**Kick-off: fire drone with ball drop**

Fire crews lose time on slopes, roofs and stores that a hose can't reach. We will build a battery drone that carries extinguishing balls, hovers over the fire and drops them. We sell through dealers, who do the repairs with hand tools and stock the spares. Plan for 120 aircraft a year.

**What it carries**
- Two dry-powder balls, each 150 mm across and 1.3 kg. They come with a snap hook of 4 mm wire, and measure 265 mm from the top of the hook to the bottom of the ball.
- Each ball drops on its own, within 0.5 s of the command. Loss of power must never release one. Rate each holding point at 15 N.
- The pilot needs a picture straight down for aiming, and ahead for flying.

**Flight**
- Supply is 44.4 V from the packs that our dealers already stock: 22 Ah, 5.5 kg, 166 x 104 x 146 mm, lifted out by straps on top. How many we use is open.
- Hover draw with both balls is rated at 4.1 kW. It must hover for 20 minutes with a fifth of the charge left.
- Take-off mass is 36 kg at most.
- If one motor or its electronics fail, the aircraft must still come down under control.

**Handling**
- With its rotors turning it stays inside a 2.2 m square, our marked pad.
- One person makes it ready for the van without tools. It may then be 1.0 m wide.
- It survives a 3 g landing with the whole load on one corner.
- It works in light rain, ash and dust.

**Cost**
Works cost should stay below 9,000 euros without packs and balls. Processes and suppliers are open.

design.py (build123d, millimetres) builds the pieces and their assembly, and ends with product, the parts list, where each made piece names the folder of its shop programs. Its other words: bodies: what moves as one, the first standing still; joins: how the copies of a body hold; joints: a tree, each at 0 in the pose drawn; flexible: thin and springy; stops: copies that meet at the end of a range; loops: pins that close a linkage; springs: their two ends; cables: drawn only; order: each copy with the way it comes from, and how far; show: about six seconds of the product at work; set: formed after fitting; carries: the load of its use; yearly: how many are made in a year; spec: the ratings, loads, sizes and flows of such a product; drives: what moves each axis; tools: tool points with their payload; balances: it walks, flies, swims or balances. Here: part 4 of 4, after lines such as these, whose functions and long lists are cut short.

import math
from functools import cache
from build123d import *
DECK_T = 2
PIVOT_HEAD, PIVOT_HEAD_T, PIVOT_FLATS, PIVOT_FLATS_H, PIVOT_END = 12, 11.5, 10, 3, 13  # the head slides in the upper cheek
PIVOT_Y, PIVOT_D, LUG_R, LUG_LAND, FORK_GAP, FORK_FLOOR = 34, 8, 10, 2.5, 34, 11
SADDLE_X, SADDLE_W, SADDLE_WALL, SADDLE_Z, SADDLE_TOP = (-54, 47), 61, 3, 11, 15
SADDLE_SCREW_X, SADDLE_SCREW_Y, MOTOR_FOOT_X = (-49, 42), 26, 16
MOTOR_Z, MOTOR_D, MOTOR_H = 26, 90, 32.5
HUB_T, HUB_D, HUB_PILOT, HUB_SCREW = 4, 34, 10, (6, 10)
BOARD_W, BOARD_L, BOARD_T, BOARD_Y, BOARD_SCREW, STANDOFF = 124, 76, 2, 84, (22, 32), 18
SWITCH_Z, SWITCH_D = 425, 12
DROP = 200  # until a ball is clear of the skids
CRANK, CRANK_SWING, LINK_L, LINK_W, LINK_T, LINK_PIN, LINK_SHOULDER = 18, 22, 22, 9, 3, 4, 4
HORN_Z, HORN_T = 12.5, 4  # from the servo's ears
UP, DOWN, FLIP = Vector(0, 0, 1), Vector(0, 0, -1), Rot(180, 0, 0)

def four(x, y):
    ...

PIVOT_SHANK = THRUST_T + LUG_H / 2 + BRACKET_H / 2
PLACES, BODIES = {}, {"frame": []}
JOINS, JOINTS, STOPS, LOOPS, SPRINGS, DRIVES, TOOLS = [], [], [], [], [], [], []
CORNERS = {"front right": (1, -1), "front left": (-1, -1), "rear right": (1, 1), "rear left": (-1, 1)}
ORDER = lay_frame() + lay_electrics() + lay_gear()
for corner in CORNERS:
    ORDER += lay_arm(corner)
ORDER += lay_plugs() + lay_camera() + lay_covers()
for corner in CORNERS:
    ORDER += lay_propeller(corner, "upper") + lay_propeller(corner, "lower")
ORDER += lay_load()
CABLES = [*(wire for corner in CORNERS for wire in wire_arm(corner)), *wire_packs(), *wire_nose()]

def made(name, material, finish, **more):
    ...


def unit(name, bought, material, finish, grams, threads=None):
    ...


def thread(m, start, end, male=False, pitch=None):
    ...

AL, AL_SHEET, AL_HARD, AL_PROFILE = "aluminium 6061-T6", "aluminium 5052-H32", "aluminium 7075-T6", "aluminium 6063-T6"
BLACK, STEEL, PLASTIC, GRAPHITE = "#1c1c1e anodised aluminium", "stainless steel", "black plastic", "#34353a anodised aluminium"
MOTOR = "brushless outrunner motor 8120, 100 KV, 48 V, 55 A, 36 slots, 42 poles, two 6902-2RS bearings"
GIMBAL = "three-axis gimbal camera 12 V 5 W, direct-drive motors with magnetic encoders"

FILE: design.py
SERVO = "hobby servo standard 60 g, digital, 180 deg, 2 N m, with alloy arm"
PACK = "lithium polymer pack 12S 44.4 V 22 Ah 25 C, with protection board, thermistor and lifting straps"
BALL = "dry-powder extinguishing ball 150 mm 1.3 kg, with ring and snap hook"
BELT = "polyester lashing strap 20 x 600 with cam buckle, 2000 N as a loop"
TUBE = "roll-wrapped 3K carbon tube 40 x 36 x 524, cut and drilled"
ROTORS = [joint["name"] for joint in JOINTS if joint["name"].endswith("rotor")]


def flight(turns, **more):
    return {**{rotor: 360 * turns for rotor in ROTORS}, **{name.replace("_", " "): value for name, value in more.items()}}


product = {
    "name": "Coaxial X8 fire-fighting drone with twin ball release",
    "yearly": 120,
    "pieces": {
        **made("Right beam", AL_PROFILE, BLACK),
        **made("Left beam", AL_PROFILE, BLACK),
        **made("Cross member", AL, BLACK),
        **made("Front deck", AL_SHEET, GRAPHITE),
        **made("Rear deck", AL_SHEET, GRAPHITE),
        **made("Nose floor", AL_HARD, BLACK),
        **made("Tail floor", AL_HARD, BLACK),
        **made("Corner plate", AL, BLACK),
        **made("Corner block", "PA12", PLASTIC),
        **made("Right bracket", AL_HARD, BLACK),
        **made("Left bracket", AL_HARD, BLACK),
        **made("Arm socket", AL_HARD, BLACK),
        **made("Latch lever", AL_HARD, GRAPHITE),
        **made("Pivot pin", "stainless steel 420", STEEL, threads=[thread(PIVOT_D, (0, 0, -PIVOT_SHANK), (0, 0, -PIVOT_SHANK - PIVOT_END), True)]),  # hardened and ground
        **made("Latch roller", "stainless steel 420", STEEL),  # hardened and ground
        **made("Safety hook", AL_HARD, GRAPHITE),
        **made("Hook spring", "stainless steel 304", STEEL),
        **made("Motor sleeve", AL, BLACK),
        **made("Motor saddle", AL, BLACK),
        **made("Controller band", AL, BLACK),
        **made("Controller housing", AL, BLACK),
        **made("Lamp lens", "PC", "#e8e8ee plastic"),
        **made("Lamp board", "FR4", "white plastic"),
        **made("Hub", AL_HARD, BLACK),
        **made("Hub cap", AL_HARD, BLACK),
        **made("CCW blade", "PA6-GF30", "#46464b plastic"),
        **made("CW blade", "PA6-GF30", "#46464b plastic"),
        **made("Skid", AL, BLACK),  # bent soft, then aged
        **made("Lower brace", AL, BLACK),
        **made("Upper brace", AL, BLACK),
        **made("Tee", "PA12", PLASTIC),
        **made("Toe", "PA12", PLASTIC),
        **made("Foot", "rubber EPDM", "black rubber"),
        **made("Leg shoe", AL, BLACK),
        **made("Rail", AL_PROFILE, BLACK),
        **made("Rail clamp", AL, GRAPHITE),
        **made("Pack tray", AL_SHEET, BLACK),
        **made("Pack pad", "foam", "black rubber"),
        **made("Distribution board", "FR4", "green plastic"),
        **made("Board case", "PA12", PLASTIC),
        **made("Case gasket", "foam", "black rubber"),  # closed-cell EPDM
        **made("Canopy", "ASA", "#3a3a3c paint"),
        **made("Tail cover", "ASA", "#3a3a3c paint"),
        **made("Release cradle", AL_SHEET, BLACK),
        **made("Clevis", AL, BLACK),
        **made("Release pin", "stainless steel 303", STEEL),
        **made("Release link", "acetal (POM)", PLASTIC),
        **unit("Right arm tube", TUBE + ", right", "carbon fibre", "#303033 plastic", 190),
        **unit("Left arm tube", TUBE + ", left", "carbon fibre", "#303033 plastic", 190),
        **unit("Motor base", MOTOR, "aluminium", BLACK, 55, [thread(4, (x, y, SADDLE_TOP - MOTOR_Z), (x, y, 0)) for x, y in four(MOTOR_FOOT_X, SADDLE_SCREW_Y)]),
        **unit("Motor stator", MOTOR, "copper on silicon steel", "copper", 310),
        **unit("Motor bearing", MOTOR, "bearing steel", STEEL, 17),
        **unit("Motor can", MOTOR, "steel with neodymium magnets", BLACK, 150),
        **unit("Motor cap", MOTOR, "aluminium", BLACK, 48, [thread(3, (x, y, MOTOR_H), (x, y, MOTOR_H - 4.9)) for x, y in four(*HUB_SCREW)]),
        **unit("Motor shaft", MOTOR, "stainless steel", STEEL, 30),
        **unit("Speed controller", "field-oriented speed controller 12S 80 A, potted, with 12 V lamp output", "epoxy and FR4", PLASTIC, 60),
        **unit("Pack", PACK, "lithium pouch cells", "#c4c8cc plastic", 5400),
        **unit("Pack cells", PACK, "lithium pouch cells", PLASTIC, 45),
        **unit("Pack strap", PACK, "webbing", "#7f9be0 plastic", 3),
        **unit("Cell alarm", "cell voltage alarm 12S, 0.1 W", "ABS", PLASTIC, 12),
        **unit("Pack socket", "anti-spark socket QS8, 130 A, 200 A for 10 s", "PA6 and brass", PLASTIC, 24),
        **unit("Pack plug", "anti-spark plug QS8, 130 A, 200 A for 10 s", "PA6 and brass", PLASTIC, 26),
        **unit("Motor socket", "board socket XT60IPW with signal pin, 45 A, 60 A peak", "PA6 and brass", "#f0a020 plastic", 4),
        **unit("Motor plug", "cable plug XT60I with signal pin and hood, 45 A, 60 A peak", "PA6 and brass", "#f0a020 plastic", 5),
        **unit("Flight controller", "flight controller 5 V 3 W, three inertial units and barometer, on damping tape", "aluminium", "#e07020 paint", 80),
        **unit("Satellite receiver", "satellite receiver with compass, 5 V 0.5 W", "ABS", PLASTIC, 40),
        **unit("Radio", "control and video radio 2.4 GHz, 12 V 4 W", "aluminium", "grey paint", 45),
        **unit("Power module", "power module 60 V in, 12 V 3 A, 6.8 V 6 A and 5 V 3 A out", "aluminium", "#2848a0 paint", 50),
        **unit("Whip aerial", "whip aerial 2.4 GHz on SMA bulkhead", "TPE and brass", PLASTIC, 15, [thread(6.35, (0, 0, 0), (0, 0, DECK_T + 7), True, 0.706)]),
        **unit("Aerial nut", "SMA nut 1/4-36", "brass", "brass", 0.5, [thread(6.35, (0, 0, 0), (0, 0, 2), pitch=0.706)]),
        **unit("Arming switch", "lit arming push button 12 mm, 5 V, IP65", "stainless steel", STEEL, 8, [thread(SWITCH_D, (0, 0, 0), (0, 0, -12), True, 0.75)]),
        **unit("Switch nut", "panel nut M12 x 0.75", "brass", STEEL, 1.5, [thread(SWITCH_D, (0, 0, 0), (0, 0, 2.5), pitch=0.75)]),
        **unit("Damper", "silicone ball damper for 7 mm holes", "silicone", "white rubber", 3),
        **unit("Gimbal base", GIMBAL, "aluminium", PLASTIC, 50),
        **unit("Gimbal yaw arm", GIMBAL, "aluminium", PLASTIC, 60),
        **unit("Gimbal yoke", GIMBAL, "aluminium", PLASTIC, 40),
        **unit("Camera", GIMBAL, "aluminium", PLASTIC, 95),
        **unit("Camera glass", GIMBAL, "glass", "#20283c plastic", 1),
        **unit("Camera screw", GIMBAL, "stainless steel", STEEL, 0.1),
        **unit("Servo case", SERVO, "aluminium", "#b01820 paint", 59),
        **unit("Servo arm", SERVO, "aluminium", "#b01820 paint", 4, [thread(3, (CRANK, 0, HORN_Z + HORN_T), (CRANK, 0, HORN_Z))]),
        **unit("Fire ball", BALL, "foam shell and dry powder", "#e01820 plastic", 1300),
        **unit("Ball hook", BALL, "steel", "zinc steel", 13),
        **unit("Link screw", "shoulder screw 4 x 4, M3, stainless", "stainless steel", STEEL, 1.4, [thread(3, (0, 0, -4), (0, 0, -8), True)]),
        **unit("Pivot bush", "wrapped composite bush 8 x 10 x 12", "mild steel strip with sintered bronze and PTFE lining", "tin-plated steel", 2.5),
        **unit("Cheek bush", "sintered bronze bush 8 x 12 x 8", "sintered bronze", "bronze", 3.3),
        **unit("Friction disc", "friction washer 8.2 x 19 x 1.5, moulded brake lining, friction 0.35", "phenolic friction lining", "#403830 plastic", 0.7),
        **unit("Thrust washer", "composite thrust washer 8.2 x 19 x 1", "steel with PTFE lining", "tin-plated steel", 1.7),
        **unit("Blade washer", "PTFE thrust washer 10.2 x 22 x 0.5", "PTFE", "white plastic", 0.3),
        **unit("Lamp seal", "O-ring 28 x 1.5, silicone 50 Shore A", "silicone", "black rubber", 0.2),
        **unit("Grommet", "open grommet for a 16 mm hole in 2 mm sheet", "rubber EPDM", "black rubber", 1),
        **unit("Standoff", "hexagon standoff M3 x 18, tapped through", "aluminium", "aluminium", 1, [thread(3, (0, 0, 0), (0, 0, STANDOFF))]),
        **unit("Wave washer", "wave spring washer 10.5 x 22 x 0.2, three waves, 1.1 free, 40 N at 0.5", "stainless spring steel", STEEL, 0.5),
        **unit("Disc spring", "disc spring DIN 2093 A, 16 x 8.2 x 0.9, 1.25 free, 1010 N at 0.99", "spring steel 51CrV4", "zinc steel", 1.05),
        "Catch screw": {"bought": "ISO4026 M5x12", "finish": "zinc steel"},  # class 45H, with a locking patch
        **unit("Cross pin", "coiled spring pin ISO 8750 4 x 45", "stainless spring steel", STEEL, 2.8),
        **unit("Lever pin", "coiled spring pin ISO 8750 5 x 35", "stainless spring steel", STEEL, 3.4),
        **unit("Roller pin", "coiled spring pin ISO 8750 4 x 22", "stainless spring steel", STEEL, 1.4),
        **unit("Saddle pin", "coiled spring pin ISO 8750 3 x 8", "stainless spring steel", STEEL, 0.3),
        **unit("Hook pin", "coiled spring pin ISO 8750 3 x 18", "stainless spring steel", STEEL, 0.6),
        **unit("Frame pin", "coiled spring pin ISO 8750 4 x 16", "stainless spring steel", STEEL, 1),
        "Pack belt": {"bought": BELT, "material": "webbing", "finish": PLASTIC, "grams": 12, "flexible": True},
        **unit("Belt buckle", BELT, "zinc", "black paint", 20),
        "Rivet": {"bought": "blind rivet ISO 15983 3.2 x 8, dome, stainless, grip 3 to 5", "material": "stainless steel", "finish": STEEL, "grams": 0.8, "set": True},
        "Clinch nut": {"bought": "CLINCH M3", "finish": STEEL},  # hardened stainless, so that it bites into 7075
        "Lock nut M3": {"bought": "ISO10511 M3", "finish": STEEL},
        "Lock nut M4": {"bought": "ISO10511 M4", "finish": STEEL},
        "Lock nut M8": {"bought": "ISO7040 M8", "finish": STEEL},
        "Cap screw M3x8": {"bought": "ISO4762 M3x8", "finish": STEEL},
        "Cap screw M3x10": {"bought": "ISO4762 M3x10", "finish": STEEL},
        "Cap screw M3x35": {"bought": "ISO4762 M3x35", "finish": STEEL},
        "Cap screw M4x12": {"bought": "ISO4762 M4x12", "finish": STEEL},
        "Cap screw M4x20": {"bought": "ISO4762 M4x20", "finish": STEEL},
        "Cap screw M4x35": {"bought": "ISO4762 M4x35", "finish": STEEL},
        "Cap screw M5x10": {"bought": "ISO4762 M5x10", "finish": STEEL},
        "Cap screw M5x20": {"bought": "ISO4762 M5x20", "finish": STEEL},
        "Button screw M3x6": {"bought": "ISO7380 M3x6", "finish": STEEL},
        "Button screw M3x8": {"bought": "ISO7380 M3x8", "finish": STEEL},
        "Button screw M3x25": {"bought": "ISO7380 M3x25", "finish": STEEL},
        "Button screw M3x30": {"bought": "ISO7380 M3x30", "finish": STEEL},
        "Button screw M4x8": {"bought": "ISO7380 M4x8", "finish": STEEL},
        "Button screw M4x30": {"bought": "ISO7380 M4x30", "finish": STEEL},
        "Countersunk screw M4x12": {"bought": "ISO10642 M4x12", "finish": "blackened steel"},
        "Tapping screw 2.9x9.5": {"bought": "TAPPING 2.9x9.5", "finish": STEEL},
    },
    "bodies": BODIES,
    "joins": JOINS,
    "joints": JOINTS,
    "stops": STOPS,
    "loops": LOOPS,
    "springs": SPRINGS,
    "drives": DRIVES,
    "tools": TOOLS,
    "balances": True,
    "cables": CABLES,
    "order": ORDER,
    "show": [
        {"move": flight(2, camera_yaw=40, camera_roll=30), "seconds": 1.5, "steady": True},
        {"move": flight(4, camera_yaw=0, camera_roll=0, camera_pitch=-90), "seconds": 1.5, "steady": True},
        {"move": flight(5, right_release=2 * CRANK_SWING), "seconds": 0.75, "steady": True},
        {"move": flight(6, right_ball=DROP, left_release=2 * CRANK_SWING), "seconds": 0.75, "steady": True},
        {"move": flight(7, left_ball=DROP), "seconds": 0.75, "steady": True},
        {"move": flight(8, camera_pitch=0), "seconds": 0.75, "steady": True},
    ],
    "carries": [{"on": [tool["on"]], "newtons": 15} for tool in TOOLS],
    "spec": {"grams": 31000, "volts": 44.4, "watts": 4100,
             "loads": [{"on": f"Motor sleeve-{k}", "newtons": 200, "way": UP} for k in range(1, len(CORNERS) + 1)]},
}
